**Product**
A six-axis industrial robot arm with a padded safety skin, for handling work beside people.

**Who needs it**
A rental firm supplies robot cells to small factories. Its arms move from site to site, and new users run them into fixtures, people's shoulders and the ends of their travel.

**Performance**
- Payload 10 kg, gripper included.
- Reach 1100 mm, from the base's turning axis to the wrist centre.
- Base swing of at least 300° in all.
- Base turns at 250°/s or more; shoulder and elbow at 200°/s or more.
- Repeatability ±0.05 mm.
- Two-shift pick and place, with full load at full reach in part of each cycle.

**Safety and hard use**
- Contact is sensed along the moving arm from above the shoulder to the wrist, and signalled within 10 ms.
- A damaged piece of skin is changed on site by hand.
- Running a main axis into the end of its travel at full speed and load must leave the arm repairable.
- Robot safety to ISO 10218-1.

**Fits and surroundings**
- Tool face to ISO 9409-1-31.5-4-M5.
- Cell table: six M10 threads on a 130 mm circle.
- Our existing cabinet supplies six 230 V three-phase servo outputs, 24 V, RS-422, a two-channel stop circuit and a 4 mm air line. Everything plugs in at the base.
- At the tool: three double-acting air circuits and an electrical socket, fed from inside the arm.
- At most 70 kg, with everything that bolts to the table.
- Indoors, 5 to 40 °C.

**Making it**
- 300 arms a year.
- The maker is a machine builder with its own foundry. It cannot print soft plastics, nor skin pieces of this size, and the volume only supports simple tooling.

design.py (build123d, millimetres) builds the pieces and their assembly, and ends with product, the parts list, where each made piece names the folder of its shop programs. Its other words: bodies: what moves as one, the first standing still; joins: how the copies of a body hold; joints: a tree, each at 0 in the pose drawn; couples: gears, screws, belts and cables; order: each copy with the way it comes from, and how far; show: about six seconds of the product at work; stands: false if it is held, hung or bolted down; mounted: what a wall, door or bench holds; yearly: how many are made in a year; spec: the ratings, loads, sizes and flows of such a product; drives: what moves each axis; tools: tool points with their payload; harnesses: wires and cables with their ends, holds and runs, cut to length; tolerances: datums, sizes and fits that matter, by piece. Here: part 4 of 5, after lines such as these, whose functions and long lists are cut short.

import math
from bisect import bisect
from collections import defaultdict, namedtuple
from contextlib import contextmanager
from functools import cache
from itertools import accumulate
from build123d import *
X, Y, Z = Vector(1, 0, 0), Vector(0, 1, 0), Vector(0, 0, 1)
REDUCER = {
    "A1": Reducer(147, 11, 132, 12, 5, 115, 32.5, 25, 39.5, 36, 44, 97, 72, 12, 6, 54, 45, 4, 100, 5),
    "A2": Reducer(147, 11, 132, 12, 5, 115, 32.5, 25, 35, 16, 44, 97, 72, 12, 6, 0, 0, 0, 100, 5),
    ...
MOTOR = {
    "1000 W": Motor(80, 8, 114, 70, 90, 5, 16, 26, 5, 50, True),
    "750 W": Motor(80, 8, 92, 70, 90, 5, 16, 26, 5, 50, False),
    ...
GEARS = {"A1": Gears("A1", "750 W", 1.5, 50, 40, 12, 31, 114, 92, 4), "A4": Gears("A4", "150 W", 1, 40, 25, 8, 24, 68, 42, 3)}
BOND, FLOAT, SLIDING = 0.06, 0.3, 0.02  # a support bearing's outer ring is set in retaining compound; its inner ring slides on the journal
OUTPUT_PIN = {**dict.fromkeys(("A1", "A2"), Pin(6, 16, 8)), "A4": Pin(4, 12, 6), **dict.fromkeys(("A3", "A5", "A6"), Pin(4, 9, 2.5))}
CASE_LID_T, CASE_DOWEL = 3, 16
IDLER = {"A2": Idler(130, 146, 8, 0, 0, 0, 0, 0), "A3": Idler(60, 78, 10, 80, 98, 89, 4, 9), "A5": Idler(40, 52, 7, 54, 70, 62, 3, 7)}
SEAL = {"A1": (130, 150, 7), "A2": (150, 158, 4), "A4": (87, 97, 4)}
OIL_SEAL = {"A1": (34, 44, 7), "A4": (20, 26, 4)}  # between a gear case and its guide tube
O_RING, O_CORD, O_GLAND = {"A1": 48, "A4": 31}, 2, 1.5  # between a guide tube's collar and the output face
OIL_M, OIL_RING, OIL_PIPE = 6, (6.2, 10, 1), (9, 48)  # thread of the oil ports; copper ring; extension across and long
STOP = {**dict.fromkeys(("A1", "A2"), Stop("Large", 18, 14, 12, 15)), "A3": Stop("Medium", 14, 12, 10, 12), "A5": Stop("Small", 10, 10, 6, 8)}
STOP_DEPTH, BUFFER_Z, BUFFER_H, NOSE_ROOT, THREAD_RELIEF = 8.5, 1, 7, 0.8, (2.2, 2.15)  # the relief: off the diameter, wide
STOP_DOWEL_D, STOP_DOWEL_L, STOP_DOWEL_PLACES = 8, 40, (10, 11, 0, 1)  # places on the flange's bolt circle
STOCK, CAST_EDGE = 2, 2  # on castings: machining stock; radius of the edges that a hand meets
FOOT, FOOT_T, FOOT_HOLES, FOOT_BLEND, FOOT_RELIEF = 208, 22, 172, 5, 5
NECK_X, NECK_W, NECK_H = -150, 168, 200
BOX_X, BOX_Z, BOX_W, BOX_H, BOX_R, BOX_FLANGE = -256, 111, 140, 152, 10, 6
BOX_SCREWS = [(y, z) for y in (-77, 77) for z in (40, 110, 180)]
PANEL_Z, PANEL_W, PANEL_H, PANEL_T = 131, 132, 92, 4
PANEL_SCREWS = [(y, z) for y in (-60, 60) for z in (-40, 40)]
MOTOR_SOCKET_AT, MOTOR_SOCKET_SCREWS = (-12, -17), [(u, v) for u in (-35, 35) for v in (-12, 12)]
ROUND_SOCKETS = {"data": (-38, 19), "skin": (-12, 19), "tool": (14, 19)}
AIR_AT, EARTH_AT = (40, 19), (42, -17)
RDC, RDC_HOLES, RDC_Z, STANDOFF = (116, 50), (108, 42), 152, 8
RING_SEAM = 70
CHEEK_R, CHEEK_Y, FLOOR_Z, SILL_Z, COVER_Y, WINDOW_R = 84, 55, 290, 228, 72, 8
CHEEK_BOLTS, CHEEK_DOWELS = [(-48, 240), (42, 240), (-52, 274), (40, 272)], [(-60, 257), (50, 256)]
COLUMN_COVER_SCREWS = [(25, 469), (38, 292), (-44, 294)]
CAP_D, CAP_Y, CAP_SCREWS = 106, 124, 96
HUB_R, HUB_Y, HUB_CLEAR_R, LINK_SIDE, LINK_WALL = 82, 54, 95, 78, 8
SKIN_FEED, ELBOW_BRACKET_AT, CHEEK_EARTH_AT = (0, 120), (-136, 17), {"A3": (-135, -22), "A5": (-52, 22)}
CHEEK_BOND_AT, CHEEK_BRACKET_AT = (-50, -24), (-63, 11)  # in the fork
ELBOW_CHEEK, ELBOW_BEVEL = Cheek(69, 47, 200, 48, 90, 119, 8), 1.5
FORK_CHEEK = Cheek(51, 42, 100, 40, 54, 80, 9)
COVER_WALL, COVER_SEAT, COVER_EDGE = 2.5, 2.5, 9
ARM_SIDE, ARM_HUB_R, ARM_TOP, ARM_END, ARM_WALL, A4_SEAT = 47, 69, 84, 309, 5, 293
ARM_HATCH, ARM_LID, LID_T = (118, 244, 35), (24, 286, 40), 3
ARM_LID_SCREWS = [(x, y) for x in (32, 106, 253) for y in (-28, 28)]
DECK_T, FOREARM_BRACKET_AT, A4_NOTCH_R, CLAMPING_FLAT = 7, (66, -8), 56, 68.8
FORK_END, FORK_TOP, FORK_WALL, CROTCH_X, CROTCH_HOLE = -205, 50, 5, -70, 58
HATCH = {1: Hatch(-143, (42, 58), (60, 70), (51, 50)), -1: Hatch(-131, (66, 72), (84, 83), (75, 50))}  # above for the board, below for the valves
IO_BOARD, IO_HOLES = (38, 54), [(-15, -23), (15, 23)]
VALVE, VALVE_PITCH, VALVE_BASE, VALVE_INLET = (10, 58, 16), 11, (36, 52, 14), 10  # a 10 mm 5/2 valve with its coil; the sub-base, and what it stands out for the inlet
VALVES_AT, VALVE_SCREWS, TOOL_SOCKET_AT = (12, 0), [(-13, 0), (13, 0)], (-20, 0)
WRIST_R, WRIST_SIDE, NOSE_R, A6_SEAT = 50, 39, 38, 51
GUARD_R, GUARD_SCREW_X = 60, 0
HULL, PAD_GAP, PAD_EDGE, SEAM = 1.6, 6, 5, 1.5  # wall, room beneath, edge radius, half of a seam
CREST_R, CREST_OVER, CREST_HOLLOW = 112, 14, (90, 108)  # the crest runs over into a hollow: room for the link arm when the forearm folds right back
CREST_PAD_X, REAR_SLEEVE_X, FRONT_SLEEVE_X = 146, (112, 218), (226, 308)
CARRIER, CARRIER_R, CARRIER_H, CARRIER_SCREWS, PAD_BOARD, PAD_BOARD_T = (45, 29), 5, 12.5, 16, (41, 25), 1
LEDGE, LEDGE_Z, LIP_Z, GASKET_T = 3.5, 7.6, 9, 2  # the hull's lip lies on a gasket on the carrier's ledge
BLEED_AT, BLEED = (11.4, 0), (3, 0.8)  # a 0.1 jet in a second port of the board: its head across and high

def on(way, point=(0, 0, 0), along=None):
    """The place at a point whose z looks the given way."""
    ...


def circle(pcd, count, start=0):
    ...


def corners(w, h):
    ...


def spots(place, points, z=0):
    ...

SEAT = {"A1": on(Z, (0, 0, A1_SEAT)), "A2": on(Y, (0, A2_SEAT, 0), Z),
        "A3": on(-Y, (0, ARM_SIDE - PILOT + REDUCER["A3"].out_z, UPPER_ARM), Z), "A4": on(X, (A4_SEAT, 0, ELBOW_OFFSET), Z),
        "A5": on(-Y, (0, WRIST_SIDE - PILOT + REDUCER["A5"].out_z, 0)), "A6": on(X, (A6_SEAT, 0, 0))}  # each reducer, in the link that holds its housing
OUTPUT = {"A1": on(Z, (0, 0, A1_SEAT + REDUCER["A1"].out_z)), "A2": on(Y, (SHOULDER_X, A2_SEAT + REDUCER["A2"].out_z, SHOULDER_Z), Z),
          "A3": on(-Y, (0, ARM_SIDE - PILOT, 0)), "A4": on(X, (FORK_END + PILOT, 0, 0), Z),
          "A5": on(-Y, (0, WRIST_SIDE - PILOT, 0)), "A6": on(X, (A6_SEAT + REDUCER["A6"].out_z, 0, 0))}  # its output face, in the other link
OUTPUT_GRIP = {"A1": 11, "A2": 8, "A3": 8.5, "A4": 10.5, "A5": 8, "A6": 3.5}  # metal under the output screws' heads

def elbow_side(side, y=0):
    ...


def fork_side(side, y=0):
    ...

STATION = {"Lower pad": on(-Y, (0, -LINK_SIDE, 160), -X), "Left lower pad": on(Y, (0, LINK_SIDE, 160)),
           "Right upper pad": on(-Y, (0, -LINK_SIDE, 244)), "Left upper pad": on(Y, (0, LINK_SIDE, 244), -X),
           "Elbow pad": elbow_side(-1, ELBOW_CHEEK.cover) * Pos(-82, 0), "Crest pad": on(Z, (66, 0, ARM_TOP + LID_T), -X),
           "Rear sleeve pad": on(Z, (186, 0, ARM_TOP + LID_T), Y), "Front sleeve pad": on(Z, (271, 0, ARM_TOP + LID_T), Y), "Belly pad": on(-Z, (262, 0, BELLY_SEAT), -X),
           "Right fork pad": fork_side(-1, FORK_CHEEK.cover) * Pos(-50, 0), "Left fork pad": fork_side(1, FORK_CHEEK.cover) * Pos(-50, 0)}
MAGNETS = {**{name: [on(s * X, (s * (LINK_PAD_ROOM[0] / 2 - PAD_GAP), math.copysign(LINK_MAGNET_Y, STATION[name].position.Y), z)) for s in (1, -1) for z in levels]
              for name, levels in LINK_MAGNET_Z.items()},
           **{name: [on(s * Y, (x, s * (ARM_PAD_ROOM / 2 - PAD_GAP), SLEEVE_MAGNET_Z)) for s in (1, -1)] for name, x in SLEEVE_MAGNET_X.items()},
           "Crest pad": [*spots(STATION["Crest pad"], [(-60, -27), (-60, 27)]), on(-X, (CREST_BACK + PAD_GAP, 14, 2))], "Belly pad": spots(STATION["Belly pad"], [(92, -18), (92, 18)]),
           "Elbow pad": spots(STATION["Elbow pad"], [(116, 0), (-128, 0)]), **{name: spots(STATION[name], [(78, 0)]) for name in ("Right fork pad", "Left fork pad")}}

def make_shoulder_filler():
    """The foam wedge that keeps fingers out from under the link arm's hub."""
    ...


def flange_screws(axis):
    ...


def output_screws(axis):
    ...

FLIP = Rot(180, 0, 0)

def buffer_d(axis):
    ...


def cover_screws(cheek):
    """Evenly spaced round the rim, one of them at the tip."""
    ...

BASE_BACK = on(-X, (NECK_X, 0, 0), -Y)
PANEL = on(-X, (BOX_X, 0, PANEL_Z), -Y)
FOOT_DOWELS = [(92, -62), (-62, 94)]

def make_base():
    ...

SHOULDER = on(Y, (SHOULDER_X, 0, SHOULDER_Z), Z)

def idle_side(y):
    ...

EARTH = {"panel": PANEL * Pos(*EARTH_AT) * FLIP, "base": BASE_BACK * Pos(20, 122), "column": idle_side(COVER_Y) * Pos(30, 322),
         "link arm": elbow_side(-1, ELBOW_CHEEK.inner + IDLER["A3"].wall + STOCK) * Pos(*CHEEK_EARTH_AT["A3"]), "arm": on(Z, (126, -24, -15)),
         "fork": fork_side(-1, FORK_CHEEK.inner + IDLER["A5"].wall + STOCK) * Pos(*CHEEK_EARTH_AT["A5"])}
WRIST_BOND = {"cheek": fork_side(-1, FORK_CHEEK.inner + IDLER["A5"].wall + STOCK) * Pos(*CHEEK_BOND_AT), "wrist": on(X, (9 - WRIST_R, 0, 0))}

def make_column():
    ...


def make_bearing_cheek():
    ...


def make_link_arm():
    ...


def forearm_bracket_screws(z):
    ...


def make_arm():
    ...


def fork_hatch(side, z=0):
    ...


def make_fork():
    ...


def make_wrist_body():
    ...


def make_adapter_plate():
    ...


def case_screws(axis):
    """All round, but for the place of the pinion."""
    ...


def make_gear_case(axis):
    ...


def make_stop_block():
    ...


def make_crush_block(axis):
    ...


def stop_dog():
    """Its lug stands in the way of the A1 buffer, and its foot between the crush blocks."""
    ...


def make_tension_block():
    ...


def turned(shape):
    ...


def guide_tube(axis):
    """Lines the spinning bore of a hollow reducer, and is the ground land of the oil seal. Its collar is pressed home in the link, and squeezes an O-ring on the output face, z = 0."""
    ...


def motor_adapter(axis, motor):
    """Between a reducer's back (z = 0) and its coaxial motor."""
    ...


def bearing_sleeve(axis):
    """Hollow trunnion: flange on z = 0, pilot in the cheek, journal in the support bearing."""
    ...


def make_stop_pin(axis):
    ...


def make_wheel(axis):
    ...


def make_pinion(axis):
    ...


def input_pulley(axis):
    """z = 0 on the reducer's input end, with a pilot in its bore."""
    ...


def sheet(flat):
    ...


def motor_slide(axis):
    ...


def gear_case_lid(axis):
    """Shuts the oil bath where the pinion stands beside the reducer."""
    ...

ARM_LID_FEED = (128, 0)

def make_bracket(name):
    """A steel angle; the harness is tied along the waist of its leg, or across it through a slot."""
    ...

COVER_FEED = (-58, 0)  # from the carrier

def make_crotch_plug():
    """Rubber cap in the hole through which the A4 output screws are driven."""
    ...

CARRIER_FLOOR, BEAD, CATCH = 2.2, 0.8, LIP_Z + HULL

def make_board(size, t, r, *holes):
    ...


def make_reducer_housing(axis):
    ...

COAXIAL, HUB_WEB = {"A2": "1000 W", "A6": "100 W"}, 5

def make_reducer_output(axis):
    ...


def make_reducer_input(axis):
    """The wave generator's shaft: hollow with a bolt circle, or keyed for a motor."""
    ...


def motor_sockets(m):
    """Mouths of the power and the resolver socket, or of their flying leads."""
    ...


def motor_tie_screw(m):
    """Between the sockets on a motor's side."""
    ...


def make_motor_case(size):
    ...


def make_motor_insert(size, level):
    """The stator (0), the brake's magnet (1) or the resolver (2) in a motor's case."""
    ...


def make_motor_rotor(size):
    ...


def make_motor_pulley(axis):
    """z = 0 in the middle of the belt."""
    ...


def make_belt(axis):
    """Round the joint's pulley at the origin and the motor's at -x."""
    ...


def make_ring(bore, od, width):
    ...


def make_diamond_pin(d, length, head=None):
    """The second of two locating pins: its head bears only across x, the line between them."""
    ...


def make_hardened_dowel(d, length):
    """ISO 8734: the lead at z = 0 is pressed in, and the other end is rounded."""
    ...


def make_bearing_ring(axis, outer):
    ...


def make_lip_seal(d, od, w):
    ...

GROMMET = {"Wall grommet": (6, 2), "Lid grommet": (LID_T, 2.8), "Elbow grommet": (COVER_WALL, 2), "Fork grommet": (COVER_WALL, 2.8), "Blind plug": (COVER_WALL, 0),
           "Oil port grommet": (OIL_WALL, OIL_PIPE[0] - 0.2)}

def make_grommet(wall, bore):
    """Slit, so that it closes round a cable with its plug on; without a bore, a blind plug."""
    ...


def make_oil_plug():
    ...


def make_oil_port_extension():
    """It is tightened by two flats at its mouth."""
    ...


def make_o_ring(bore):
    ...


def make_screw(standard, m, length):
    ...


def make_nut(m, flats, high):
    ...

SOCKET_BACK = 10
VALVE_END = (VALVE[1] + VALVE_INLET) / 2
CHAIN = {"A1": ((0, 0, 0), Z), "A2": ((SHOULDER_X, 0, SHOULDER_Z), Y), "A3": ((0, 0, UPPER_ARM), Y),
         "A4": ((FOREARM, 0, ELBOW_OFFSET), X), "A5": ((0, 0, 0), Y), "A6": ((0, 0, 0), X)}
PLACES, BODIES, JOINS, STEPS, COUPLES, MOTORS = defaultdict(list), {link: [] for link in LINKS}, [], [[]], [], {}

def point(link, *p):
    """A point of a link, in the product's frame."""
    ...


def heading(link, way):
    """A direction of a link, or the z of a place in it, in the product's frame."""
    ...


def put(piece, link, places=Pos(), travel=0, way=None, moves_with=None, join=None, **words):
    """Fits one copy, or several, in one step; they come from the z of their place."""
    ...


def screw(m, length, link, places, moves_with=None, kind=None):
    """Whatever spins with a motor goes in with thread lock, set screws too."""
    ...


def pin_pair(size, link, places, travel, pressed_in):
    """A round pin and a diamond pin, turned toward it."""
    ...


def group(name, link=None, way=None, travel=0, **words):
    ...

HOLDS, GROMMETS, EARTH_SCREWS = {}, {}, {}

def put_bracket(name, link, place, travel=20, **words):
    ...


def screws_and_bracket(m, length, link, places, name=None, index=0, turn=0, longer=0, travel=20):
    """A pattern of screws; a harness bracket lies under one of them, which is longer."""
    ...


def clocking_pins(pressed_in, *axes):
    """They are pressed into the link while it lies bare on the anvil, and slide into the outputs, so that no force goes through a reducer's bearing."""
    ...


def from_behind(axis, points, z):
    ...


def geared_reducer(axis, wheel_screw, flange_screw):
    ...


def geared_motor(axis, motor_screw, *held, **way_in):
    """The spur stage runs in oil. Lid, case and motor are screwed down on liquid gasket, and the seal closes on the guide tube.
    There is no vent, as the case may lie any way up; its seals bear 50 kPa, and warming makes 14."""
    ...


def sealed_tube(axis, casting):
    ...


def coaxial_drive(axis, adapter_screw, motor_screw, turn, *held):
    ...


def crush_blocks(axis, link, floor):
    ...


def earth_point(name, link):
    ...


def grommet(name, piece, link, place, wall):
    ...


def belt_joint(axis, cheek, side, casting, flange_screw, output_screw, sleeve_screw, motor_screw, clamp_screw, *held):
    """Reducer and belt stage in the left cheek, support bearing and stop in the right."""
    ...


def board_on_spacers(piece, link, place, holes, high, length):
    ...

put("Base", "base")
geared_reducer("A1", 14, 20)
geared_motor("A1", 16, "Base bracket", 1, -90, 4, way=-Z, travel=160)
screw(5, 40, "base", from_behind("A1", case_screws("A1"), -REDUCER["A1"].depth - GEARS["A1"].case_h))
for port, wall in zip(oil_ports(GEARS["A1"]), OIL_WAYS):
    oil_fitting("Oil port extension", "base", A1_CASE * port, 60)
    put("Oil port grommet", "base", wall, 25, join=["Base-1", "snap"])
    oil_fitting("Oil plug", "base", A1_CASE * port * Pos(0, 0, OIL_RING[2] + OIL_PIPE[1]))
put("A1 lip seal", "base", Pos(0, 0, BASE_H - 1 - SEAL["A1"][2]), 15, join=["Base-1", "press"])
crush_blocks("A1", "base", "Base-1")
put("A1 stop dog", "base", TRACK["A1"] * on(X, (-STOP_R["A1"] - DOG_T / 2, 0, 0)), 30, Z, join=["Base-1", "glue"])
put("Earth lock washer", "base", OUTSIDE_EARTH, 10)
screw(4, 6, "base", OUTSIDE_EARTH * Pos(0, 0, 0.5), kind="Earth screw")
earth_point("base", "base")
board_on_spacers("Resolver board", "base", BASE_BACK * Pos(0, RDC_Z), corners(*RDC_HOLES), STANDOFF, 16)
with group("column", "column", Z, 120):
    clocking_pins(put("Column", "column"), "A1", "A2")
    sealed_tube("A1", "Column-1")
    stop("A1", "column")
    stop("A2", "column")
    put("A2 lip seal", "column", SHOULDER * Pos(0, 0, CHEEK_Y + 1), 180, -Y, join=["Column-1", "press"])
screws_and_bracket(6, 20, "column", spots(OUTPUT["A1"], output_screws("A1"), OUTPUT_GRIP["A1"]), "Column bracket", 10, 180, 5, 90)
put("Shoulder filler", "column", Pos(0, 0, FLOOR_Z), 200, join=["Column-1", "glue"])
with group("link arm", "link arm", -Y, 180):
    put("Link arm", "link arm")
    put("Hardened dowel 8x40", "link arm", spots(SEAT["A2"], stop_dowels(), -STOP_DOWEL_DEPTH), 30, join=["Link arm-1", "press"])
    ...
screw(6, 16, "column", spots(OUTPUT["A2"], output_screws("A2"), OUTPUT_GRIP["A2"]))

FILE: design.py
pin_pair("6x16", "column", spots(idle_side(CHEEK_Y - 8), CHEEK_DOWELS), 20, "Column-1")
put("Bearing cheek", "column", Pos(), 70, -Y)
screw(6, 30, "column", spots(idle_side(COVER_Y), CHEEK_BOLTS))
earth_point("column", "column")


# arm, A3 and A4
def by_hatch(back):
    return {"path": [[back * v for v in heading("arm", -X)], [120 * v for v in heading("arm", Z)]]}


with group("arm", "link arm", Z, 160):
    clocking_pins(put("Arm", "arm"), "A3")
    crush_blocks("A3", "arm", "Arm-1")
    geared_reducer("A4", 10, 16)
    geared_motor("A4", 12, **by_hatch(32))
    screw(3, 30, "arm", from_behind("A4", case_screws("A4"), -REDUCER["A4"].depth - GEARS["A4"].case_h))
    earth_point("arm", "arm")
    put_bracket("Forearm bracket", "arm", on(-Z, (*FOREARM_BRACKET_AT, ARM_TOP - DECK_T), -Y), 0, **by_hatch(-70))
    screw(3, 8, "arm", forearm_bracket_screws(ARM_TOP - DECK_T / 2))
belt_joint("A3", ELBOW_CHEEK, elbow_side, "Arm-1", 16, 16, 12, 12, 16, "Arm bracket", 3, 180, 4, 130)
screws_and_bracket(4, 12, "link arm", spots(elbow_side(-1, ELBOW_CHEEK.inner + IDLER["A3"].wall + STOCK), [ELBOW_BRACKET_AT]), "Elbow bracket", 0, -90, 0, 40)
earth_point("link arm", "link arm")

# in-line wrist: fork, A5 and A6
put("A4 lip seal", "arm", SEAT["A4"] * Pos(0, 0, ARM_END - A4_SEAT) * FLIP, 12, X, join=["Arm-1", "press"])
with group("fork", "fork", X, 90):
    clocking_pins(put("Fork", "fork"), "A4")
    sealed_tube("A4", "Fork-1")
screws_and_bracket(4, 16, "fork", spots(OUTPUT["A4"], output_screws("A4"), OUTPUT_GRIP["A4"]), "Fork bracket", 6, 90, 4, 130)
put("Crotch plug", "fork", on(X, (CROTCH_X, 0, 0)), 130, join=["Fork-1", "snap"])
with group("wrist body", "fork", X, 130):
    clocking_pins(put("Wrist body", "wrist"), "A5")
    for turn in (Pos(), FLIP):
        put("Wrist guard", "wrist", turn, 70)
        put("Guard bush", "wrist", turn * Pos(GUARD_SCREW_X, 0, WRIST_R - 1), 15)
        screw(3, 10, "wrist", turn * Pos(GUARD_SCREW_X, 0, WRIST_R + 3))
belt_joint("A5", FORK_CHEEK, fork_side, "Wrist body-1", 12, 12, 10, 10, 12)
earth_point("fork", "fork")
earth_point("cheek", "fork")
earth_point("wrist", "wrist")
screws_and_bracket(4, 10, "fork", spots(fork_side(-1, FORK_CHEEK.inner + IDLER["A5"].wall + STOCK), [CHEEK_BRACKET_AT]), "Cheek bracket", 0, -90, 0, 40)
coaxial_drive("A6", 8, 10, 180)
screws_and_bracket(3, 6, "wrist", [MOTORS["A6"][2] * motor_tie_screw(MOTOR[COAXIAL["A6"]])], "Wrist bracket", travel=40)
put("Wrist cap", "wrist", SEAT["A6"] * Pos(0, 0, REDUCER["A6"].flange), 20)
screw(3, 20, "wrist", spots(SEAT["A6"], flange_screws("A6"), REDUCER["A6"].flange + 7))
with group("tool flange", "flange", X, 15):
    clocking_pins(put("Tool flange", "flange", OUTPUT["A6"]), "A6")
screw(3, 8, "flange", spots(OUTPUT["A6"], output_screws("A6"), OUTPUT_GRIP["A6"]))

# the harness is drawn in here; then plate, connector box, lids and covers close the links, each on a bead of liquid gasket that is no piece
with group("adapter plate", "base", -Z, 40):
    put("Adapter plate", "base")
    pin_pair("8x20", "base", spots(Pos(), FOOT_DOWELS, -10), 25, "Adapter plate-1")
for x, y in corners(FOOT_HOLES, FOOT_HOLES):
    way_in = [[0, 0, NECK_H + 12], [150 * v for v in heading("base", Vector(x, y).normalized())]]
    put("Washer M10", "base", Pos(x, y, FOOT_T), path=way_in)
    put("Cap screw M10x35", "base", Pos(x, y, FOOT_T + 2), path=way_in)
put("Connector box", "base", Pos(), 40, -X)
screw(4, 12, "base", spots(BASE_BACK, BOX_SCREWS, BOX_FLANGE))
PANEL_FACE = PANEL * Pos(0, 0, PANEL_T)
with group("connector panel", "base", -X, 30):
    put("Connector panel", "base", PANEL)
    put("Motor socket", "base", PANEL_FACE * Pos(*MOTOR_SOCKET_AT), 20)
    screw(3, 8, "base", spots(PANEL_FACE * Pos(*MOTOR_SOCKET_AT), MOTOR_SOCKET_SCREWS, 4))
    for name, at in ROUND_SOCKETS.items():
        put(f"{name.capitalize()} socket", "base", PANEL_FACE * Pos(*at), 15)
    put("Air inlet", "base", PANEL_FACE * Pos(*AIR_AT), 15)
    earth_point("panel", "base")
screw(4, 10, "base", spots(PANEL_FACE, PANEL_SCREWS))
VALVE_LID, BOARD_LID = fork_hatch(-1) * Rot(0, 0, 180), fork_hatch(1) * Rot(0, 180, 0)
VALVE_FACE = VALVE_LID * Pos(0, 0, LID_T)
with group("valve lid", "fork", -Z, 40):
    put("Valve lid", "fork", VALVE_LID)
    put("Gripper socket", "fork", VALVE_FACE * Pos(*TOOL_SOCKET_AT), 15)
    put("Socket nut", "fork", VALVE_LID * Pos(*TOOL_SOCKET_AT) * FLIP, 15)
    put("Valve block", "fork", VALVE_LID * Pos(*VALVES_AT), 20, Z)
    screw(3, 8, "fork", spots(VALVE_FACE * Pos(*VALVES_AT), VALVE_SCREWS))
    put("Exhaust silencer", "fork", VALVE_FACE * Pos(*VALVES_AT), 20)
with group("board lid", "fork", Z, 40):
    put("Board lid", "fork", BOARD_LID * Pos(0, 0, -LID_T))
    board_on_spacers("Interface board", "fork", BOARD_LID, IO_HOLES, 5, 10)
for s in (1, -1):
    screw(4, 10, "fork", spots(fork_hatch(s, LID_T), corners(*HATCH[s].screws)), kind="Button screw")
put("Arm lid", "arm", Pos(0, 0, ARM_TOP), 20)
screw(4, 10, "arm", spots(Pos(), ARM_LID_SCREWS, ARM_TOP + LID_T), kind="Button screw")
grommet("lid", "Lid grommet", "arm", Pos(*ARM_LID_FEED, ARM_TOP + LID_T), "Arm lid-1")
grommet("link wall", "Wall grommet", "link arm", on(-Y, (0, -LINK_SIDE, 0)) * Pos(*SKIN_FEED), "Link arm-1")
put("Column cover", "column", Pos(), 60, -Y)
screw(4, 10, "column", spots(idle_side(COVER_Y + COVER_SEAT), COLUMN_COVER_SCREWS))
put("Shoulder cap", "column", SHOULDER * Pos(0, 0, CAP_Y), 15)
screw(4, 8, "column", spots(SHOULDER, circle(CAP_SCREWS, 2, 90), CAP_Y + COVER_SEAT))
for name, link, cheek, side, length, foam_at in (("Elbow", "link arm", ELBOW_CHEEK, elbow_side, 8, -50), ("Fork", "fork", FORK_CHEEK, fork_side, 10, -27)):
    with group(f"{name.lower()} belt cover", link, Y, 40):
        cover = put(f"{name} cover", link, side(1, cheek.face))
        put(f"{name} cover foam", link, side(1, cheek.cover - COVER_WALL) * Pos(foam_at, 0) * FLIP, 30, join=[cover, "glue"])
    put(f"{name} cover", link, side(-1, cheek.face), 40)
    for s in (1, -1):
        screw(4, length, link, spots(side(s, cheek.face + COVER_SEAT), cover_screws(cheek)))
    feed = STATION["Elbow pad" if name == "Elbow" else "Right fork pad"] * Pos(*COVER_FEED)
    grommet(f"{name.lower()} cover", f"{name} grommet", link, feed, f"{name} cover-2")
    put("Blind plug", link, side(1) * side(-1).inverse() * feed, 12, join=[cover, "snap"])

# the skin: carriers with their boards, in the order of the chain; then the pads
TURNED = Rot(0, 0, 180)
SKIN = [("Lower pad", "link arm", Pos()), ("Left lower pad", "link arm", Pos()), ("Left upper pad", "link arm", Pos()), ("Elbow pad", "link arm", TURNED),
        ("Right upper pad", "link arm", Pos()), ("Elbow pad", "link arm", Pos()), ("Crest pad", "arm", Pos()), ("Rear sleeve pad", "arm", Pos()),
        ("Belly pad", "arm", Pos()), ("Front sleeve pad", "arm", Pos()), ("Right fork pad", "fork", Pos()), ("Left fork pad", "fork", Pos())]
POTS = defaultdict(list)
for k, (name, link, turn) in enumerate(SKIN, 1):
    station = turn * STATION[name]
    fastener = "Tapping screw 2.9x9.5" if name == "Elbow pad" or link == "fork" else "Button screw M3x8"
    carrier = put("Pad carrier", link, station, 15)
    put(fastener, link, spots(station, circle(CARRIER_SCREWS, 2), CARRIER_FLOOR), 20)
    with group(f"pad board {k}", link, station, 15):
        board = put("Pad board", link, station * Pos(0, 0, PAD_GAP), join=[carrier, "glue"])  # a silicone bead: airtight, and cut through to change the board
        put("Pad pump", link, station * Pos(0, 0, PAD_GAP + PAD_BOARD_T), 10, join=[board, "glue"])
        put("Pad bleed", link, station * Pos(*BLEED_AT, PAD_GAP + PAD_BOARD_T), 10, join=[board, "glue"])
    put("Pad gasket", link, station * Pos(0, 0, LEDGE_Z), 15, join=[carrier, "glue"])
    for seat in MAGNETS[name]:
        POTS[k].append(put("Pot magnet", link, turn * seat, 15))
        put(fastener, link, turn * seat * Pos(0, 0, CARRIER_FLOOR), 20)
PADS = {}
for k, (name, link, turn) in enumerate(SKIN, 1):
    with group(f"pad {k}", link, turn * STATION[name], 40 if name == "Belly pad" else 170):
        PADS[k] = hull = put(name, link, turn, join=[f"Pad carrier-{k}", "snap"])
        put(f"{name} core", link, turn, 170, turn * STATION[name], join=[hull, "overmould"])
        for seat, pot in zip(MAGNETS[name], POTS[k]):
            JOINS.append([put("Magnet disc", link, turn * seat * Pos(0, 0, PAD_GAP) * FLIP, 30, join=[hull, "glue"]), pot, "magnet"])
for a in (RING_SEAM, RING_SEAM + 180):
    put("Ring half", "base", Rot(0, 0, a), 150, Rot(0, 0, a) * on(Y), join=["Base-1", "glue"])
HOLDERS = [(4, "link arm", Pos(30, 100, 662.6) * Rot(0, 17, 0) * Rot(-11, 0, 0)), (10, "arm", Pos(286, 22, 117.3) * Rot(-2, 0, 0)),
           (11, "fork", Pos(-118, -105.1, -3) * Rot(0, 0, -6) * on(-Y, along=Z))]
for k, link, place in HOLDERS:
    put("Cable holder", link, place, 15, join=[PADS[k], "glue"])

# ================================================================ wiring
# The pins of the boards' plugs, from pin 1 on.
SKIN_IN, SKIN_OUT = (["+24V", "GND", f"A_{way}", "A_BACK", f"B_{way}", "B_BACK"] for way in ("IN", "OUT"))
LOOP_NETS = [None, None, "A_BACK", "A_BACK", "B_BACK", "B_BACK"]
DATA_NETS = ["+24V", "GND", "TX_P", "TX_N", "RX_P", "RX_N"]
TOOL_NETS = ["+24V", "GND", "V1", "V2", "V3", "OUT1", "IN1", "IN2"]
VALVE_NETS, GRIPPER_NETS = ["+24V_TOOL", "COIL1", "COIL2", "COIL3"], ["+24V_TOOL", "GND", "OUT1", "IN1", "IN2"]
SOCKET_PINS = {"tool": (7, 8, 1, 2, 3, 4, 5, 6), "gripper": (1, 3, 5, 4, 2)}  # IEC 61076-2-113 and -101: the M12 pin that each of these pins is wired to


def resolver_nets(axis):
    """Two resolvers share an exciter; the last pin takes the screen."""
    exciter = f"EXC{(int(axis[1]) + 1) // 2}"
    return [f"{exciter}_P", f"{exciter}_N", f"{axis}_SIN_N", f"{axis}_SIN_P", f"{axis}_COS_P", f"{axis}_COS_N", "PE"]


def end(copy, link, place, by, **more):
    return {"on": copy, "by": by, "at": point(link, place), "out": heading(link, place), "row": heading(link, place.x_axis.direction), **more}


def plug(board, ref):
    return {"board": board, "ref": f"J{ref}", "keyed": "a numbered sleeve"}


def tie(name, along, stand_off):
    link, copy, place = HOLDS[f"{name} bracket"]
    return {"tie": copy, "at": point(link, place * Pos(stand_off, 0, 0)), "along": heading(link, Vector(along).normalized())}


def breakout(link, at, along):
    return {"at": point(link, *at), "along": heading(link, Vector(along).normalized())}


def run(start, length, link, points, stop, cover=None, **more):
    return {"via": [start, length, *(point(link, *p) for p in points), stop], **({"cover": cover} if cover else {}), **more}


def under_pads(*way):
    return run(*way, "sleeve", dressed=True)


COLOURS = ("brown", "blue", "white", "green", "yellow", "grey", "pink", "red")
ROBOT_WIRE = "PTFE torsion flex"  # extra-fine strands, for robots' joints
POWER_WIRE = f"{ROBOT_WIRE} 600 V"  # for the motors, and for whatever lies loose beside their wires


def pin(name, k):
    return f"{name}.{SOCKET_PINS[name][k - 1] if name in SOCKET_PINS else k}"


def wires(nets, start, stop, size, amps, skip=0, kind=ROBOT_WIRE):
    return [[net, pin(start, k), pin(stop, k + skip), f"{size} {kind} {colour}", amps if k < 3 else 0.05] for k, (net, colour) in enumerate(zip(nets, COLOURS), 1) if net]


def skin_nets(arriving=SKIN_IN):
    return [b and (a if a == b else f"{a}>{b}") for a, b in zip(SKIN_OUT, arriving)]


def skin_wires(nets, start, stop, skip=0):
    return wires(nets, start, stop, "AWG30", 0.4, skip)


def screened(nets, start, stop, core=0.05, d=3, amps=0.1, skip=0):
    """A seventh net is the screen's."""
    return {"kind": f"3x2x{core} screened robot cable", "d": d, "from": start, "to": stop,
            "cores": [[net, str(k + skip), str(k), colour, amps if k < 3 else 0.05] for k, (net, colour) in enumerate(zip(nets, (*COLOURS[:6], "screen")), 1)]}


JACKET_BACK = {"lid": 14, "link wall": 14, "elbow cover": 8, "fork cover": 8}

def jacket_end(name):
    """Behind a grommet; only the sleeved cores go on under the pads."""
    link, _, place = GROMMETS[name]
    return {"by": "strip", "body": link, "at": point(link, place * Pos(0, 0, -JACKET_BACK[name])), "along": heading(link, place)}


def panel_back(at):
    return PANEL_FACE * Pos(*at, -SOCKET_BACK) * FLIP


MOTOR_WIRE = {"1000 W": ("AWG20", 5), "750 W": ("AWG20", 4), "400 W": ("AWG22", 2.6), "150 W": ("AWG26", 1.3), "100 W": ("AWG26", 0.9)}
MOTOR_PINS = {"PE": point("base", panel_back(MOTOR_SOCKET_AT) * Pos(26, 0)),
              **{str(6 * k + n + 1): point("base", panel_back(MOTOR_SOCKET_AT) * Pos(4 * (2 * k + n % 2) - 22, 5 * (n // 2) - 5)) for k in range(6) for n in range(6)}}
VALVES = VALVE_LID * Pos(*VALVES_AT, -VALVE_BASE[2])
LUG_WAY = {"panel": Z, "base": -Z, "column": -Z, "link arm": -Z, "arm": -X, "fork": -X, "cheek": -X, "wrist": -Y}  # lugs for 1.5 to 2.5 mm2, which take the arriving and the leaving lead
ENDS = {"motors": end("Motor socket-1", "base", panel_back(MOTOR_SOCKET_AT), "solder", pins=MOTOR_PINS),
        **{name: end(f"{name.capitalize()} socket-1", "base", panel_back(at), "solder", pitch=1.4) for name, at in ROUND_SOCKETS.items()},
        "air": end("Air inlet-1", "base", panel_back(AIR_AT), "fitting"),
        **{f"{name} earth": end(copy, link, on(LUG_WAY[name], (place * Pos(0, 0, 0.5)).position), "ring M4", row=heading(link, place))
           for name, (link, copy, place) in EARTH_SCREWS.items()},
        "valve air": end("Valve block-1", "fork", VALVES * Pos(-VALVE_PITCH, VALVE_INLET / 2 - VALVE_END) * FLIP, "fitting"),
        "coils": end("Valve block-1", "fork", VALVES * Pos(0, VALVE_END - 6, -VALVE[2]) * FLIP, "lead"),
        "gripper": end("Gripper socket-1", "fork", VALVE_FACE * Pos(*TOOL_SOCKET_AT, -SOCKET_BACK) * FLIP, "solder", pitch=2),
        **{f"io{k}": plug("Interface board-1", k) for k in range(1, 5)}, **{f"rdc{k}": plug("Resolver board-1", k) for k in range(1, 8)},
        **{f"in{k}": plug(f"Pad board-{k}", 1) for k in (1, 7, 11)}, **{f"out{k}": plug(f"Pad board-{k}", 2) for k in (6, 10, 12)},
        **{f"{name} jacket": jacket_end(name) for name in GROMMETS}}
ENDS["wrist earth"]["after"] = EARTH_SCREWS["wrist"][1]  # through the nose, before the A6 drive goes in
ENDS["gripper"]["after"] = "Socket nut-1"  # on the bench, before the valves go on beside it
EARTH_CHAIN = ["motors.PE", *(f"{name} earth.1" for name in EARTH)]
WIRES = [*(["PE", a, b, f"AWG18 {ROBOT_WIRE} green-yellow"] for a, b in [*zip(EARTH_CHAIN, EARTH_CHAIN[1:]), [f"{name} earth.1" for name in WRIST_BOND]]),
         *(["PE", f"lid jacket.{k}", "arm earth.1", f"AWG30 {ROBOT_WIRE} green-yellow"] for k in (7, 14)),
         *wires(TOOL_NETS[:2], "tool", "io1", "AWG22", 2, kind=POWER_WIRE), *wires([None, None, *TOOL_NETS[2:]], "tool", "io1", "AWG28", 0, kind=POWER_WIRE),
         *wires(VALVE_NETS, "io2", "coils", "AWG24", 0.15), *wires(GRIPPER_NETS, "io3", "gripper", "AWG24", 1.5),
         *skin_wires(SKIN_IN, "in1", "link wall jacket"), *skin_wires(SKIN_OUT, "out6", "elbow cover jacket"), *skin_wires(SKIN_IN, "in7", "lid jacket"),
         *skin_wires(SKIN_OUT, "out10", "lid jacket", 7), *skin_wires(SKIN_IN, "in11", "fork cover jacket"), *skin_wires(skin_nets(LOOP_NETS), "out12", "io4")]
# Wherever the safety loop crosses a joint or lies beside motor wires, it has a cable of its own with an earthed screen.
CABLES = [screened(DATA_NETS + ["PE"], "data", "rdc7", 0.14, 4, 0.3), {"kind": "PU air hose", "d": 4, "from": "air", "to": "valve air"},
          screened(SKIN_IN + ["PE"], "skin", "link wall jacket", amps=0.4), screened(skin_nets() + ["PE"], "elbow cover jacket", "lid jacket", amps=0.4),
          screened(skin_nets() + ["PE"], "lid jacket", "fork cover jacket", amps=0.4, skip=7)]
ANGLED = {"A2": {"exit": heading("link arm", Vector(1, 0, 2)), "row": heading("link arm", Vector(-2, 0, 1))}}  # these leads lie flat on their motor, under the swinging loop of the harness
# The A6 motor comes with flying leads. Their plugs pass the A5 sleeve, and are joined by hand under the right fork cover.
WRIST_PLUGS = {"power": ("Micro-Fit 2x3", (-100, -64, 20)), "resolver": ("Micro-Fit 2x4", (-102, -64, -20))}
for word, (by, at) in WRIST_PLUGS.items():
    for name, way, other in ((f"A6 {word}", -X, f"Wrist leads.A6 {word} plug"), (f"A6 {word} plug", X, f"Arm harness.A6 {word}")):
        ENDS[name] = {"by": by, "body": "fork", "at": point("fork", *at), "out": heading("fork", way), "row": heading("fork", Y), "mates": other}
for k, axis in enumerate(CHAIN):
    link, size, place, parts = MOTORS[axis]
    flying = axis == "A6"
    exits = {"leads": "lead"} if flying else {"power": "Micro-Fit 2x3", "resolver": "JST GH 7"}
    for socket, (word, by) in zip(motor_sockets(MOTOR[size]), exits.items()):
        ENDS[f"{axis} {word}"] = end(parts[0], link, place * socket, by, **ANGLED.get(axis, {}))
    gauge, amps = MOTOR_WIRE[size]
    cores = [*((f"{axis}_{phase}", gauge, colour, amps) for phase, colour in zip("UVW", ("brown", "black", "grey"))), ("PE", gauge, "green-yellow", 0),
             (f"{axis}_BRAKE", "AWG26", "red", 0.4), (f"{axis}_BRAKE_0V", "AWG26", "blue", 0.4)]
    for start, first, stop in [("motors", 6 * k, f"{axis} power")] + [("A6 power plug", 0, "A6 leads")] * flying:
        WIRES += [[net, f"{start}.{first + n}", f"{stop}.{n}", f"{wire} {POWER_WIRE} {colour}", load] for n, (net, wire, colour, load) in enumerate(cores, 1)]
    cable = screened(resolver_nets(axis), f"rdc{k + 1}", f"{axis} resolver")
    pairs = [{**cable, "kind": f"1x2x0.05 {'screened' if n else 'twisted'} robot cable", "d": 1.3, "cores": cable["cores"][n:n + 2] + cable["cores"][6:] * (n > 0)} for n in (0, 2, 4)]
    leads = [{**pair, "from": "A6 resolver plug", "to": "A6 leads", "cores": [[net, a, str(len(cores) + int(b)), *rest] for net, a, b, *rest in pair["cores"]]} for pair in pairs]
    CABLES += pairs + leads if flying else [cable]  # single pairs bear the tight bend at A5; sine and cosine are screened

TIES = {"box": breakout("base", (-168, 0, 84), X), "base": tie("Base", -Z, 8.5), "column": tie("Column", (0, -2, 1), 8.5), "shoulder": tie("Shoulder", Y, 8.5),
        "hub": breakout("link arm", (12, 0, 105), Z), "neck": breakout("link arm", (0, 0, 270), Z), "elbow": tie("Elbow", Z, 7.5), "arm": tie("Arm", Z, 7.5),
        "forearm": tie("Forearm", X, 5), "fork": tie("Fork", X, 6.5), "A2 leads": tie("Shoulder", -Y, -5.5),
        **{name: {"by": copy, "after": copy, "at": point(link, place * Pos(0, 0, -1)), "along": heading(link, place)} for name, (link, copy, place) in GROMMETS.items()}}
WRIST_TIES = {"cheek": tie("Cheek", X, 4), "wrist": tie("Wrist", Y, -5)}
OVER_THE_FORK = [(-10, -83, 10), (-20, -83, 24), (-80, -83, 32), (-90, -76, 46), (-88, -52, 49), (-83, -30, 56), (-83, 30, 56), (-88, 52, 49), (-95, 76, 46), (-95, 83, 32)]
RUNS = [run("motors", 120, "base", [(-215, 15, 85)], "box"), *(run(name, 135, "base", [(-215, -at[0], 125)], "box") for name, at in [*ROUND_SOCKETS.items(), ("air", AIR_AT)][1:]),
        run("panel earth", 140, "base", [(-240, -42, 132), (-215, -30, 95)], "box"), run("box", 55, "base", [], "base earth"),
        run("column", 120, "column", [(8, -62, 268), (24, -80, 292)], "column earth"), *(run(f"rdc{k}", 88, "base", [(-192, 40 - 10 * k, 110)], "box") for k in range(1, 7)),
        run("box", 55, "base", [], "A1 power"), run("box", 65, "base", [], "A1 resolver"),
        run("box", 185, "base", [(-132, -22, 90), (-100, -50, 92), (-60, -56, 88)], "base", "ties"),
        run("base", 335, "base", [(-18, -34, 14), (0, 0, 55), (0, 0, 120), (0, -2, 205)], "column", "braid"),
        run("column", 285, "column", [(0, -62, 268), (0, -88, 305), (10, -106, 370), (30, -102, 428), (44, -66, 446)], "shoulder", "braid"),
        run("shoulder", 205, "link arm", [(14, -4, 48), (28, 14, 42), (40, -4, 28)], "A2 leads", "ties"),
        run("A2 leads", 80, "link arm", [(30, -68, 32)], "A2 power"), run("A2 leads", 90, "link arm", [(24, -74, 36)], "A2 resolver"),
        run("shoulder", 85, "link arm", [(20, -6, 66)], "hub"), run("hub", 90, "link arm", [(5, -26, 134)], "link wall jacket"),
        under_pads("link wall", 83, "link arm", [(0, -82, 120), (14, -81.5, 126), (36, -78, 142), (41, -76, 160)], "in1"),
        run("hub", 175, "link arm", [], "neck", "ties"),
        run("neck", 145, "link arm", [(-10, -24, 335), (-10, -40, 366)], "A3 power"), run("neck", 140, "link arm", [(10, -20, 330), (10, -34, 360)], "A3 resolver"),
        run("neck", 188, "link arm", [(0, -30, 335), (0, -72, 380)], "elbow", "ties"), run("neck", 170, "link arm", [(8, -30, 335), (18, -62, 378)], "link arm earth"),
        run("neck", 205, "link arm", [(6, -34, 335), (16, -76, 385), (12, -96, 412)], "elbow cover jacket"),
        under_pads("elbow cover", 127, "link arm", [(0, -123, 420), (-20, -122, 445), (-20, -122, 500), (-8, -122, 517)], "out6"),
        run("elbow", 292, "link arm", [(6, -98, 500), (4, -90, 552), (0, -55, 562), (0, -15, 560)], "arm", "braid"), run("arm", 125, "arm", [(-6, 4, 54), (26, -18, 46)], "forearm"),
        run("forearm", 105, "arm", [], "A4 power"), run("forearm", 110, "arm", [], "A4 resolver"), run("forearm", 78, "arm", [], "arm earth"),
        run("forearm", 96, "arm", [(114, -16, 42)], "lid jacket"), under_pads("lid", 44, "arm", [(128, 0, 91), (112, 0, 90.5)], "in7"),
        under_pads("lid", 178, "arm", [(128, 0, 91), (142, 14, 90.5), (170, 39, 91), (250, 42, 89.5), (268, 42, 90)], "out10"),
        run("arm", 395, "arm", [(10, 20, 60), (120, 18, 50), (225, 0, 35), (318, 0, 35)], "fork", "braid"),
        run("fork", 95, "fork", [], "valve air"), run("fork", 85, "fork", [], "io1"), run("fork", 95, "fork", [], "io4"),
        run("fork", 130, "fork", [(-136, -18, 8), (-122, -50, 10), (-106, -58, 9)], "A5 power"), run("fork", 150, "fork", [(-138, -16, -8), (-129, -46, -14), (-113, -66, -12)], "A5 resolver"),
        run("fork", 140, "fork", [(-138, -18, 10), (-112, -48, 22)], "fork earth"),
        *(run("fork", 112, "fork", [(-138, -18, at[2] / 4), (-124, -52, 0.7 * at[2])], f"A6 {word}") for word, (_, at) in WRIST_PLUGS.items()),
        run("fork", 110, "fork", [(-138, -18, 4), (-116, -50, 2)], "fork cover jacket"), under_pads("fork cover", 40, "fork", [(-108, -84, 0), (-94, -83.5, 0)], "in11"),
        under_pads("fork cover", 325, "fork", [(-108, -84, 0), *((x, -y, -z) for x, y, z in OVER_THE_FORK[::-1])], "out12"),
        *(run(f"{name} jacket", JACKET_BACK[name] - 0.8, link, [], name) for name, (link, _, _) in GROMMETS.items())]
WRIST_RUNS = [run("A6 power plug", 40, "fork", [], "cheek"), run("A6 resolver plug", 41, "fork", [], "cheek"), run("cheek earth", 50, "fork", [(-76, -57, -13)], "cheek"),
              run("cheek", 140, "fork", [(-34, -62, -20), (0, -64, -28), (10, -68, -10)], "wrist", "braid"),
              run("wrist", 31, "wrist", [], "A6 leads"), run("wrist", 70, "wrist", [(-8, -30, 8), (-22, -23, 9), (-38, -21, 3)], "wrist earth")]


def jumper(k, runs, holds=None):
    return {"name": f"Skin jumper {k}", "after": f"Pad board-{len(SKIN)}", "ends": {"out": plug(f"Pad board-{k}", 2), "in": plug(f"Pad board-{k + 1}", 1)},
            "holds": holds or {}, "runs": runs, "wires": skin_wires(skin_nets(), "out", "in")}


def harness(name, after, runs, holds=None):
    """The harness that these runs make, with the ends, wires and cables that belong to them."""
    ends = {key: ENDS[key] for r in runs for key in (r["via"][0], r["via"][-1]) if key in ENDS}
    return {"name": name, "after": after, "ends": ends, "holds": holds or {}, "runs": runs,
            "wires": [w for w in WIRES if w[2].split(".")[0] in ends], "cables": [c for c in CABLES if c["to"] in ends]}


# From pad to pad; two of these jumpers loop outside, over the elbow and under the forearm.
UP_THE_CHEEK = [(-40, 78, 254), (-25, 81, 285), (-6, 90, 308), (-6, 113, 310), (-9, 121, 317), (-15, 122, 330), (-15, 122, 420), (0, 122, 438)]
UNDER_PADS = {1: (193, [(-41, -75, 160), (-50, -45, 160), (-50, 45, 160), (-41, 75, 160)]), 2: (108, [(41, 77, 170), (41, 77, 234)]), 3: (265, UP_THE_CHEEK),
              4: (465, [(-8, 122, 517), (-24, 122, 505), (-24, 122, 334), (-22, 121, 322), (-20, 113, 314), (-22, 88, 313), (-43, 72, 300), (-49, 35, 285), (-49, -45, 250), (-41, -75, 244)]),
              5: (265, [(-x, -y, z) for x, y, z in UP_THE_CHEEK]),
              8: (268, [(186, 45, 89), (188, 56, 74), (200, 57, -8), (230, 46, -27), (280, 30, -28), (300, 14, -28), (296, 0, -29)]), 11: (332, [*OVER_THE_FORK, (-92, 83, 8)])}


def taped(copy, after, *places):
    return {name: {"by": "tape", "on": copy, "after": after, **breakout("arm", at, along)} for name, at, along in places}


BELLY_CLIPS = taped("Arm-1", f"Pad board-{len(SKIN)}", ("belly", (228, -34, -24), (2, -8, 2)), ("flank", (296, -57.5, 35), -Z))
UNDER_THE_FOREARM = [run("out", 47, "arm", [(228, 0, -28.5), (224, -16, -27.5)], "belly", "sleeve", dressed=True),
                     run("belly", 310, "arm", [(234, -50, -32), (246, -62, -54), (260, -72, -96), (290, -72, -106), (324, -72, -94), (322, -64, -52), (300, -58, -10)], "flank", "sleeve"),
                     run("flank", 89, "arm", [(292, -57.5, 62), (274, -54, 80), (271, -45, 89)], "in", "sleeve", dressed=True)]
# The slack over the elbow is taped down as far as the link arm sweeps, and stands up beyond
CREST_CLIPS = taped(PADS[7], "@pad 7", ("back", (-105.5, -24, 8), Z), ("top", (12, 24, 119.5), X), ("hollow", (CREST_HOLLOW[0], 16, CREST_HOLLOW[1] + 1.4), X),
                    ("brow", (126, 12, 111.6), (6, 0, 1)), ("seam", (CREST_PAD_X + 1.5, 6, 106), -Z))
OVER_THE_ELBOW = [run("out", 262, "arm", [(15, 0, 90.5), (-20, 0, 89), (-53, -4, 70), (-74, -10, 32), (-76, -16, -24), (-105, -22, -24)], "back", "sleeve", dressed=True),
                  run("back", 204, "arm", [(-106, -30, 62), (-82, -28, 96), (-30, 5, 115)], "top", "sleeve"),
                  run("top", 80, "arm", [], "hollow", "sleeve"), run("hollow", 37, "arm", [], "brow", "sleeve"),
                  run("brow", 165, "arm", [(148, 20, 135), (168, 16, 172), (164, 2, 174), (152, 2, 140)], "seam", "sleeve"),
                  run("seam", 96, "arm", [(148, 0, 90), (166, -38, 89.5), (184, -42, 89.5)], "in", "sleeve", dressed=True)]
# Supply, all from the controller's cabinet, whose stop circuit cuts the amplifiers and lets the brakes fall in:
#   motor socket: six amplifiers, 230 V three-phase, 4 / 5 / 2.6 / 1.3 / 1.3 / 0.9 A (three times that for seconds), and six brake outputs, 24 V 0.4 A, to each motor's power plug
#     its six earth pins go to the motors' frames, and its leading earth contact to the panel, base, column, link arm, arm, fork and wrist in turn
#   data socket: 24 V 0.3 A and RS-422 to the resolver board, which makes 9 V, 5 V and 3.3 V and feeds and reads each resolver by a screened cable
#   tool socket: 24 V 2 A through the interface board's 3 A fuse to the valves' three switches and the gripper socket
#   skin socket: 24 V 0.4 A and two safety channels through all twelve pads, closed on the interface board
HARNESSES = [harness("Wrist leads", "Wrist cap-1", WRIST_RUNS, WRIST_TIES), harness("Arm harness", "@tool flange", RUNS, TIES),
             harness("Data lead", "Resolver board-1", [run("data", 150, "base", [(-205, 0, 160)], "rdc7")]),
             harness("Valve lead", "@valve lid", [run("coils", 110, "fork", [(-165, 36, 0)], "io2")]), harness("Gripper lead", "@valve lid", [run("gripper", 150, "fork", [(-118, 16, -24), (-124, 38, 0)], "io3")]),
             *(jumper(k, [under_pads("out", length, SKIN[k][1], points, "in")]) for k, (length, points) in UNDER_PADS.items()),
             jumper(7, OVER_THE_ELBOW, CREST_CLIPS), jumper(9, UNDER_THE_FOREARM, BELLY_CLIPS)]


def copies(name, piece):
    return [place * piece for place in PLACES[name]]


if __name__ == "__main__":
    assembly = Compound(children=[
        *copies("Adapter plate", make_adapter_plate()),  # Adapter plate
        *copies("Dowel 8x20", make_ring(0, 8, 20)),  # Dowel 8x20
        *copies("Diamond pin 8x20", make_diamond_pin(8, 20)),  # Diamond pin 8x20
        *copies("Base", make_base()),  # Base
        *copies("A1 reducer housing", make_reducer_housing("A1")),  # A1 reducer housing
        *copies("A1 reducer output", make_reducer_output("A1")),  # A1 reducer output
        *copies("A1 reducer wave generator", make_reducer_input("A1")),  # A1 reducer wave generator
        *copies("Dowel 3x16", make_ring(0, 3, CASE_DOWEL)),  # Dowel 3x16
        *copies("Diamond pin 3x16", make_diamond_pin(3, CASE_DOWEL)),  # Diamond pin 3x16
        *copies("Diamond pin 4x9", make_diamond_pin(*OUTPUT_PIN["A3"])),  # Diamond pin 4x9
        *copies("A1 wheel", make_wheel("A1")),  # A1 wheel
        *copies("Thread lock screw M4x14", make_screw("ISO4762", 4, 14)),  # Thread lock screw M4x14
        *copies("Cap screw M5x20", make_screw("ISO4762", 5, 20)),  # Cap screw M5x20
        *copies("Motor 750 W case", make_motor_case("750 W")),  # Motor 750 W case
        *copies("Motor 750 W stator", make_motor_insert("750 W", 0)),  # Motor 750 W stator
        *copies("Motor 750 W brake", make_motor_insert("750 W", 1)),  # Motor 750 W brake
        *copies("Motor 750 W resolver", make_motor_insert("750 W", 2)),  # Motor 750 W resolver
        *copies("Motor 750 W rotor", make_motor_rotor("750 W")),  # Motor 750 W rotor
        *copies("A1 pinion", make_pinion("A1")),  # A1 pinion
        *copies("Set screw M4x6", make_screw("ISO4026", 4, 6)),  # Set screw M4x6
        *copies("A1 gear case", make_gear_case("A1")),  # A1 gear case
        *copies("A1 oil seal", make_lip_seal(*OIL_SEAL["A1"])),  # A1 oil seal
        *copies("Oil plug", make_oil_plug()),  # Oil plug
        *copies("Sealing ring", make_ring(*OIL_RING)),  # Sealing ring
        *copies("Oil port extension", make_oil_port_extension()),  # Oil port extension
        *copies("Oil port grommet", make_grommet(*GROMMET["Oil port grommet"])),  # Oil port grommet
        *copies("Base bracket", make_bracket("Base bracket")),  # Base bracket
        *copies("Cap screw M5x16", make_screw("ISO4762", 5, 16)),  # Cap screw M5x16
        *copies("A1 gear case lid", sheet(gear_case_lid("A1"))),  # A1 gear case lid
        *copies("Cap screw M5x40", make_screw("ISO4762", 5, 40)),  # Cap screw M5x40
        *copies("A1 lip seal", make_lip_seal(*SEAL["A1"])),  # A1 lip seal
        *copies("Washer M10", make_ring(10.5, 20, 2)),  # Washer M10
        *copies("Cap screw M10x35", make_screw("ISO4762", 10, 35)),  # Cap screw M10x35
        *copies("Earth lock washer", make_ring(4.3, 8, 0.5)),  # Earth lock washer
        *copies("Earth screw M4x6", make_screw("ISO4762", 4, 6)),  # Earth screw M4x6
        *copies("Spacer 3x8", make_ring(3.2, 6, 8)),  # Spacer 3x8
        *copies("Resolver board", make_board(RDC, 1.6, 2, (3.2, corners(*RDC_HOLES)))),  # Resolver board
        *copies("Cap screw M3x16", make_screw("ISO4762", 3, 16)),  # Cap screw M3x16
        *copies("Column", make_column()),  # Column
        *copies("A1 guide tube", turned(guide_tube("A1"))),  # A1 guide tube
        *copies("A1 O-ring", make_o_ring(O_RING["A1"])),  # A1 O-ring
        *copies("Column bracket", make_bracket("Column bracket")),  # Column bracket
        *copies("Cap screw M6x20", make_screw("ISO4762", 6, 20)),  # Cap screw M6x20
        *copies("Cap screw M6x25", make_screw("ISO4762", 6, 25)),  # Cap screw M6x25
        *copies("Large stop pin", make_stop_pin("A1")),  # Large stop pin
        *copies("Large stop buffer", make_ring(STOP["A1"].nose + BOND, buffer_d("A1"), BUFFER_H)),  # Large stop buffer
        *copies("A1 stop dog", sheet(stop_dog())),  # A1 stop dog
        *copies("A1 crush block", make_crush_block("A1")),  # A1 crush block
        *copies("A2 crush block", make_crush_block("A2")),  # A2 crush block
        *copies("A3 crush block", make_crush_block("A3")),  # A3 crush block
        *copies("Shoulder filler", make_shoulder_filler()),  # Shoulder filler
        *copies("Link arm", make_link_arm()),  # Link arm
        *copies("Hardened dowel 8x40", make_hardened_dowel(STOP_DOWEL_D, STOP_DOWEL_L)),  # Hardened dowel 8x40
        *copies("A2 reducer housing", make_reducer_housing("A2")),  # A2 reducer housing
        *copies("A2 reducer output", make_reducer_output("A2")),  # A2 reducer output
        *copies("A2 reducer wave generator", make_reducer_input("A2")),  # A2 reducer wave generator
        *copies("A2 motor adapter", turned(motor_adapter("A2", COAXIAL["A2"]))),  # A2 motor adapter
        *copies("Thread lock screw M5x12", make_screw("ISO4762", 5, 12)),  # Thread lock screw M5x12
        *copies("Motor 1000 W case", make_motor_case("1000 W")),  # Motor 1000 W case
        *copies("Motor 1000 W stator", make_motor_insert("1000 W", 0)),  # Motor 1000 W stator
        *copies("Motor 1000 W brake", make_motor_insert("1000 W", 1)),  # Motor 1000 W brake
        *copies("Motor 1000 W resolver", make_motor_insert("1000 W", 2)),  # Motor 1000 W resolver
        *copies("Motor 1000 W rotor", make_motor_rotor("1000 W")),  # Motor 1000 W rotor
        *copies("Shoulder bracket", make_bracket("Shoulder bracket")),  # Shoulder bracket
        *copies("Cap screw M5x18", make_screw("ISO4762", 5, 18)),  # Cap screw M5x18
        *copies("Thread lock screw M5x16", make_screw("ISO4762", 5, 16)),  # Thread lock screw M5x16
        *copies("A2 stop block", make_stop_block()),  # A2 stop block
        *copies("Cap screw M5x30", make_screw("ISO4762", 5, 30)),  # Cap screw M5x30
        *copies("A2 bearing outer ring", make_bearing_ring("A2", True)),  # A2 bearing outer ring
        *copies("A2 bearing inner ring", make_bearing_ring("A2", False)),  # A2 bearing inner ring
        *copies("A2 lip seal", make_lip_seal(*SEAL["A2"])),  # A2 lip seal
        *copies("Cap screw M6x16", make_screw("ISO4762", 6, 16)),  # Cap screw M6x16
        *copies("Dowel 6x16", make_ring(0, 6, 16)),  # Dowel 6x16
        *copies("Diamond pin 6x16", make_diamond_pin(6, 16)),  # Diamond pin 6x16
        *copies("Bearing cheek", make_bearing_cheek()),  # Bearing cheek
        *copies("Cap screw M6x30", make_screw("ISO4762", 6, 30)),  # Cap screw M6x30
        *copies("Arm", make_arm()),  # Arm
        *copies("A4 reducer housing", make_reducer_housing("A4")),  # A4 reducer housing
        *copies("A4 reducer output", make_reducer_output("A4")),  # A4 reducer output
        *copies("A4 reducer wave generator", make_reducer_input("A4")),  # A4 reducer wave generator
        *copies("Diamond pin 4x12", make_diamond_pin(4, 12)),  # Diamond pin 4x12
        *copies("A4 wheel", make_wheel("A4")),  # A4 wheel
        *copies("Thread lock screw M3x10", make_screw("ISO4762", 3, 10)),  # Thread lock screw M3x10
        *copies("Motor 150 W case", make_motor_case("150 W")),  # Motor 150 W case
        *copies("Motor 150 W stator", make_motor_insert("150 W", 0)),  # Motor 150 W stator
        *copies("Motor 150 W brake", make_motor_insert("150 W", 1)),  # Motor 150 W brake
        *copies("Motor 150 W resolver", make_motor_insert("150 W", 2)),  # Motor 150 W resolver
        *copies("Motor 150 W rotor", make_motor_rotor("150 W")),  # Motor 150 W rotor
        *copies("A4 pinion", make_pinion("A4")),  # A4 pinion

        *copies("A4 gear case", make_gear_case("A4")),  # A4 gear case
        *copies("A4 oil seal", make_lip_seal(*OIL_SEAL["A4"])),  # A4 oil seal
        *copies("Cap screw M3x12", make_screw("ISO4762", 3, 12)),  # Cap screw M3x12
        *copies("A4 gear case lid", sheet(gear_case_lid("A4"))),  # A4 gear case lid
        *copies("Forearm bracket", make_bracket("Forearm bracket")),  # Forearm bracket
        *copies("Cap screw M3x30", make_screw("ISO4762", 3, 30)),  # Cap screw M3x30
        *copies("A3 reducer housing", make_reducer_housing("A3")),  # A3 reducer housing
        *copies("A3 reducer output", make_reducer_output("A3")),  # A3 reducer output
        *copies("A3 reducer wave generator", make_reducer_input("A3")),  # A3 reducer wave generator
        *copies("A3 input pulley", turned(input_pulley("A3"))),  # A3 input pulley
        *copies("Thread lock screw M3x8", make_screw("ISO4762", 3, 8)),  # Thread lock screw M3x8
        *copies("Cap screw M4x16", make_screw("ISO4762", 4, 16)),  # Cap screw M4x16
        *copies("Arm bracket", make_bracket("Arm bracket")),  # Arm bracket
        *copies("A3 bearing outer ring", make_bearing_ring("A3", True)),  # A3 bearing outer ring
        *copies("A3 bearing inner ring", make_bearing_ring("A3", False)),  # A3 bearing inner ring
        *copies("A3 bearing sleeve", turned(bearing_sleeve("A3"))),  # A3 bearing sleeve
        *copies("Cap screw M4x12", make_screw("ISO4762", 4, 12)),  # Cap screw M4x12
        *copies("Medium stop pin", make_stop_pin("A3")),  # Medium stop pin
        *copies("Medium stop buffer", make_ring(STOP["A3"].nose + BOND, buffer_d("A3"), BUFFER_H)),  # Medium stop buffer
        *copies("Small stop pin", make_stop_pin("A5")),  # Small stop pin
        *copies("Small stop buffer", make_ring(STOP["A5"].nose + BOND, buffer_d("A5"), BUFFER_H)),  # Small stop buffer
        *copies("Motor 400 W case", make_motor_case("400 W")),  # Motor 400 W case
        *copies("Motor 400 W stator", make_motor_insert("400 W", 0)),  # Motor 400 W stator
        *copies("Motor 400 W brake", make_motor_insert("400 W", 1)),  # Motor 400 W brake
        *copies("Motor 400 W resolver", make_motor_insert("400 W", 2)),  # Motor 400 W resolver
        *copies("Motor 400 W rotor", make_motor_rotor("400 W")),  # Motor 400 W rotor
        *copies("A3 motor pulley", make_motor_pulley("A3")),  # A3 motor pulley
        *copies("Set screw M3x6", make_screw("ISO4026", 3, 6)),  # Set screw M3x6
        *copies("A3 motor slide", sheet(motor_slide("A3"))),  # A3 motor slide
        *copies("A3 belt", make_belt("A3")),  # A3 belt
        *copies("Tension block", make_tension_block()),  # Tension block
        *copies("Hexagon screw M4x20", make_screw("ISO4017", 4, 20)),  # Hexagon screw M4x20
        *copies("Nut M4", make_nut(4, 7, 3.2)),  # Nut M4
        *copies("Elbow bracket", make_bracket("Elbow bracket")),  # Elbow bracket
        *copies("Cap screw M4x10", make_screw("ISO4762", 4, 10)),  # Cap screw M4x10
        *copies("A4 lip seal", make_lip_seal(*SEAL["A4"])),  # A4 lip seal
        *copies("Fork", make_fork()),  # Fork
        *copies("A4 guide tube", turned(guide_tube("A4"))),  # A4 guide tube
        *copies("A4 O-ring", make_o_ring(O_RING["A4"])),  # A4 O-ring
        *copies("Fork bracket", make_bracket("Fork bracket")),  # Fork bracket
        *copies("Cap screw M4x20", make_screw("ISO4762", 4, 20)),  # Cap screw M4x20
        *copies("Crotch plug", make_crotch_plug()),  # Crotch plug
        *copies("Wrist body", make_wrist_body()),  # Wrist body
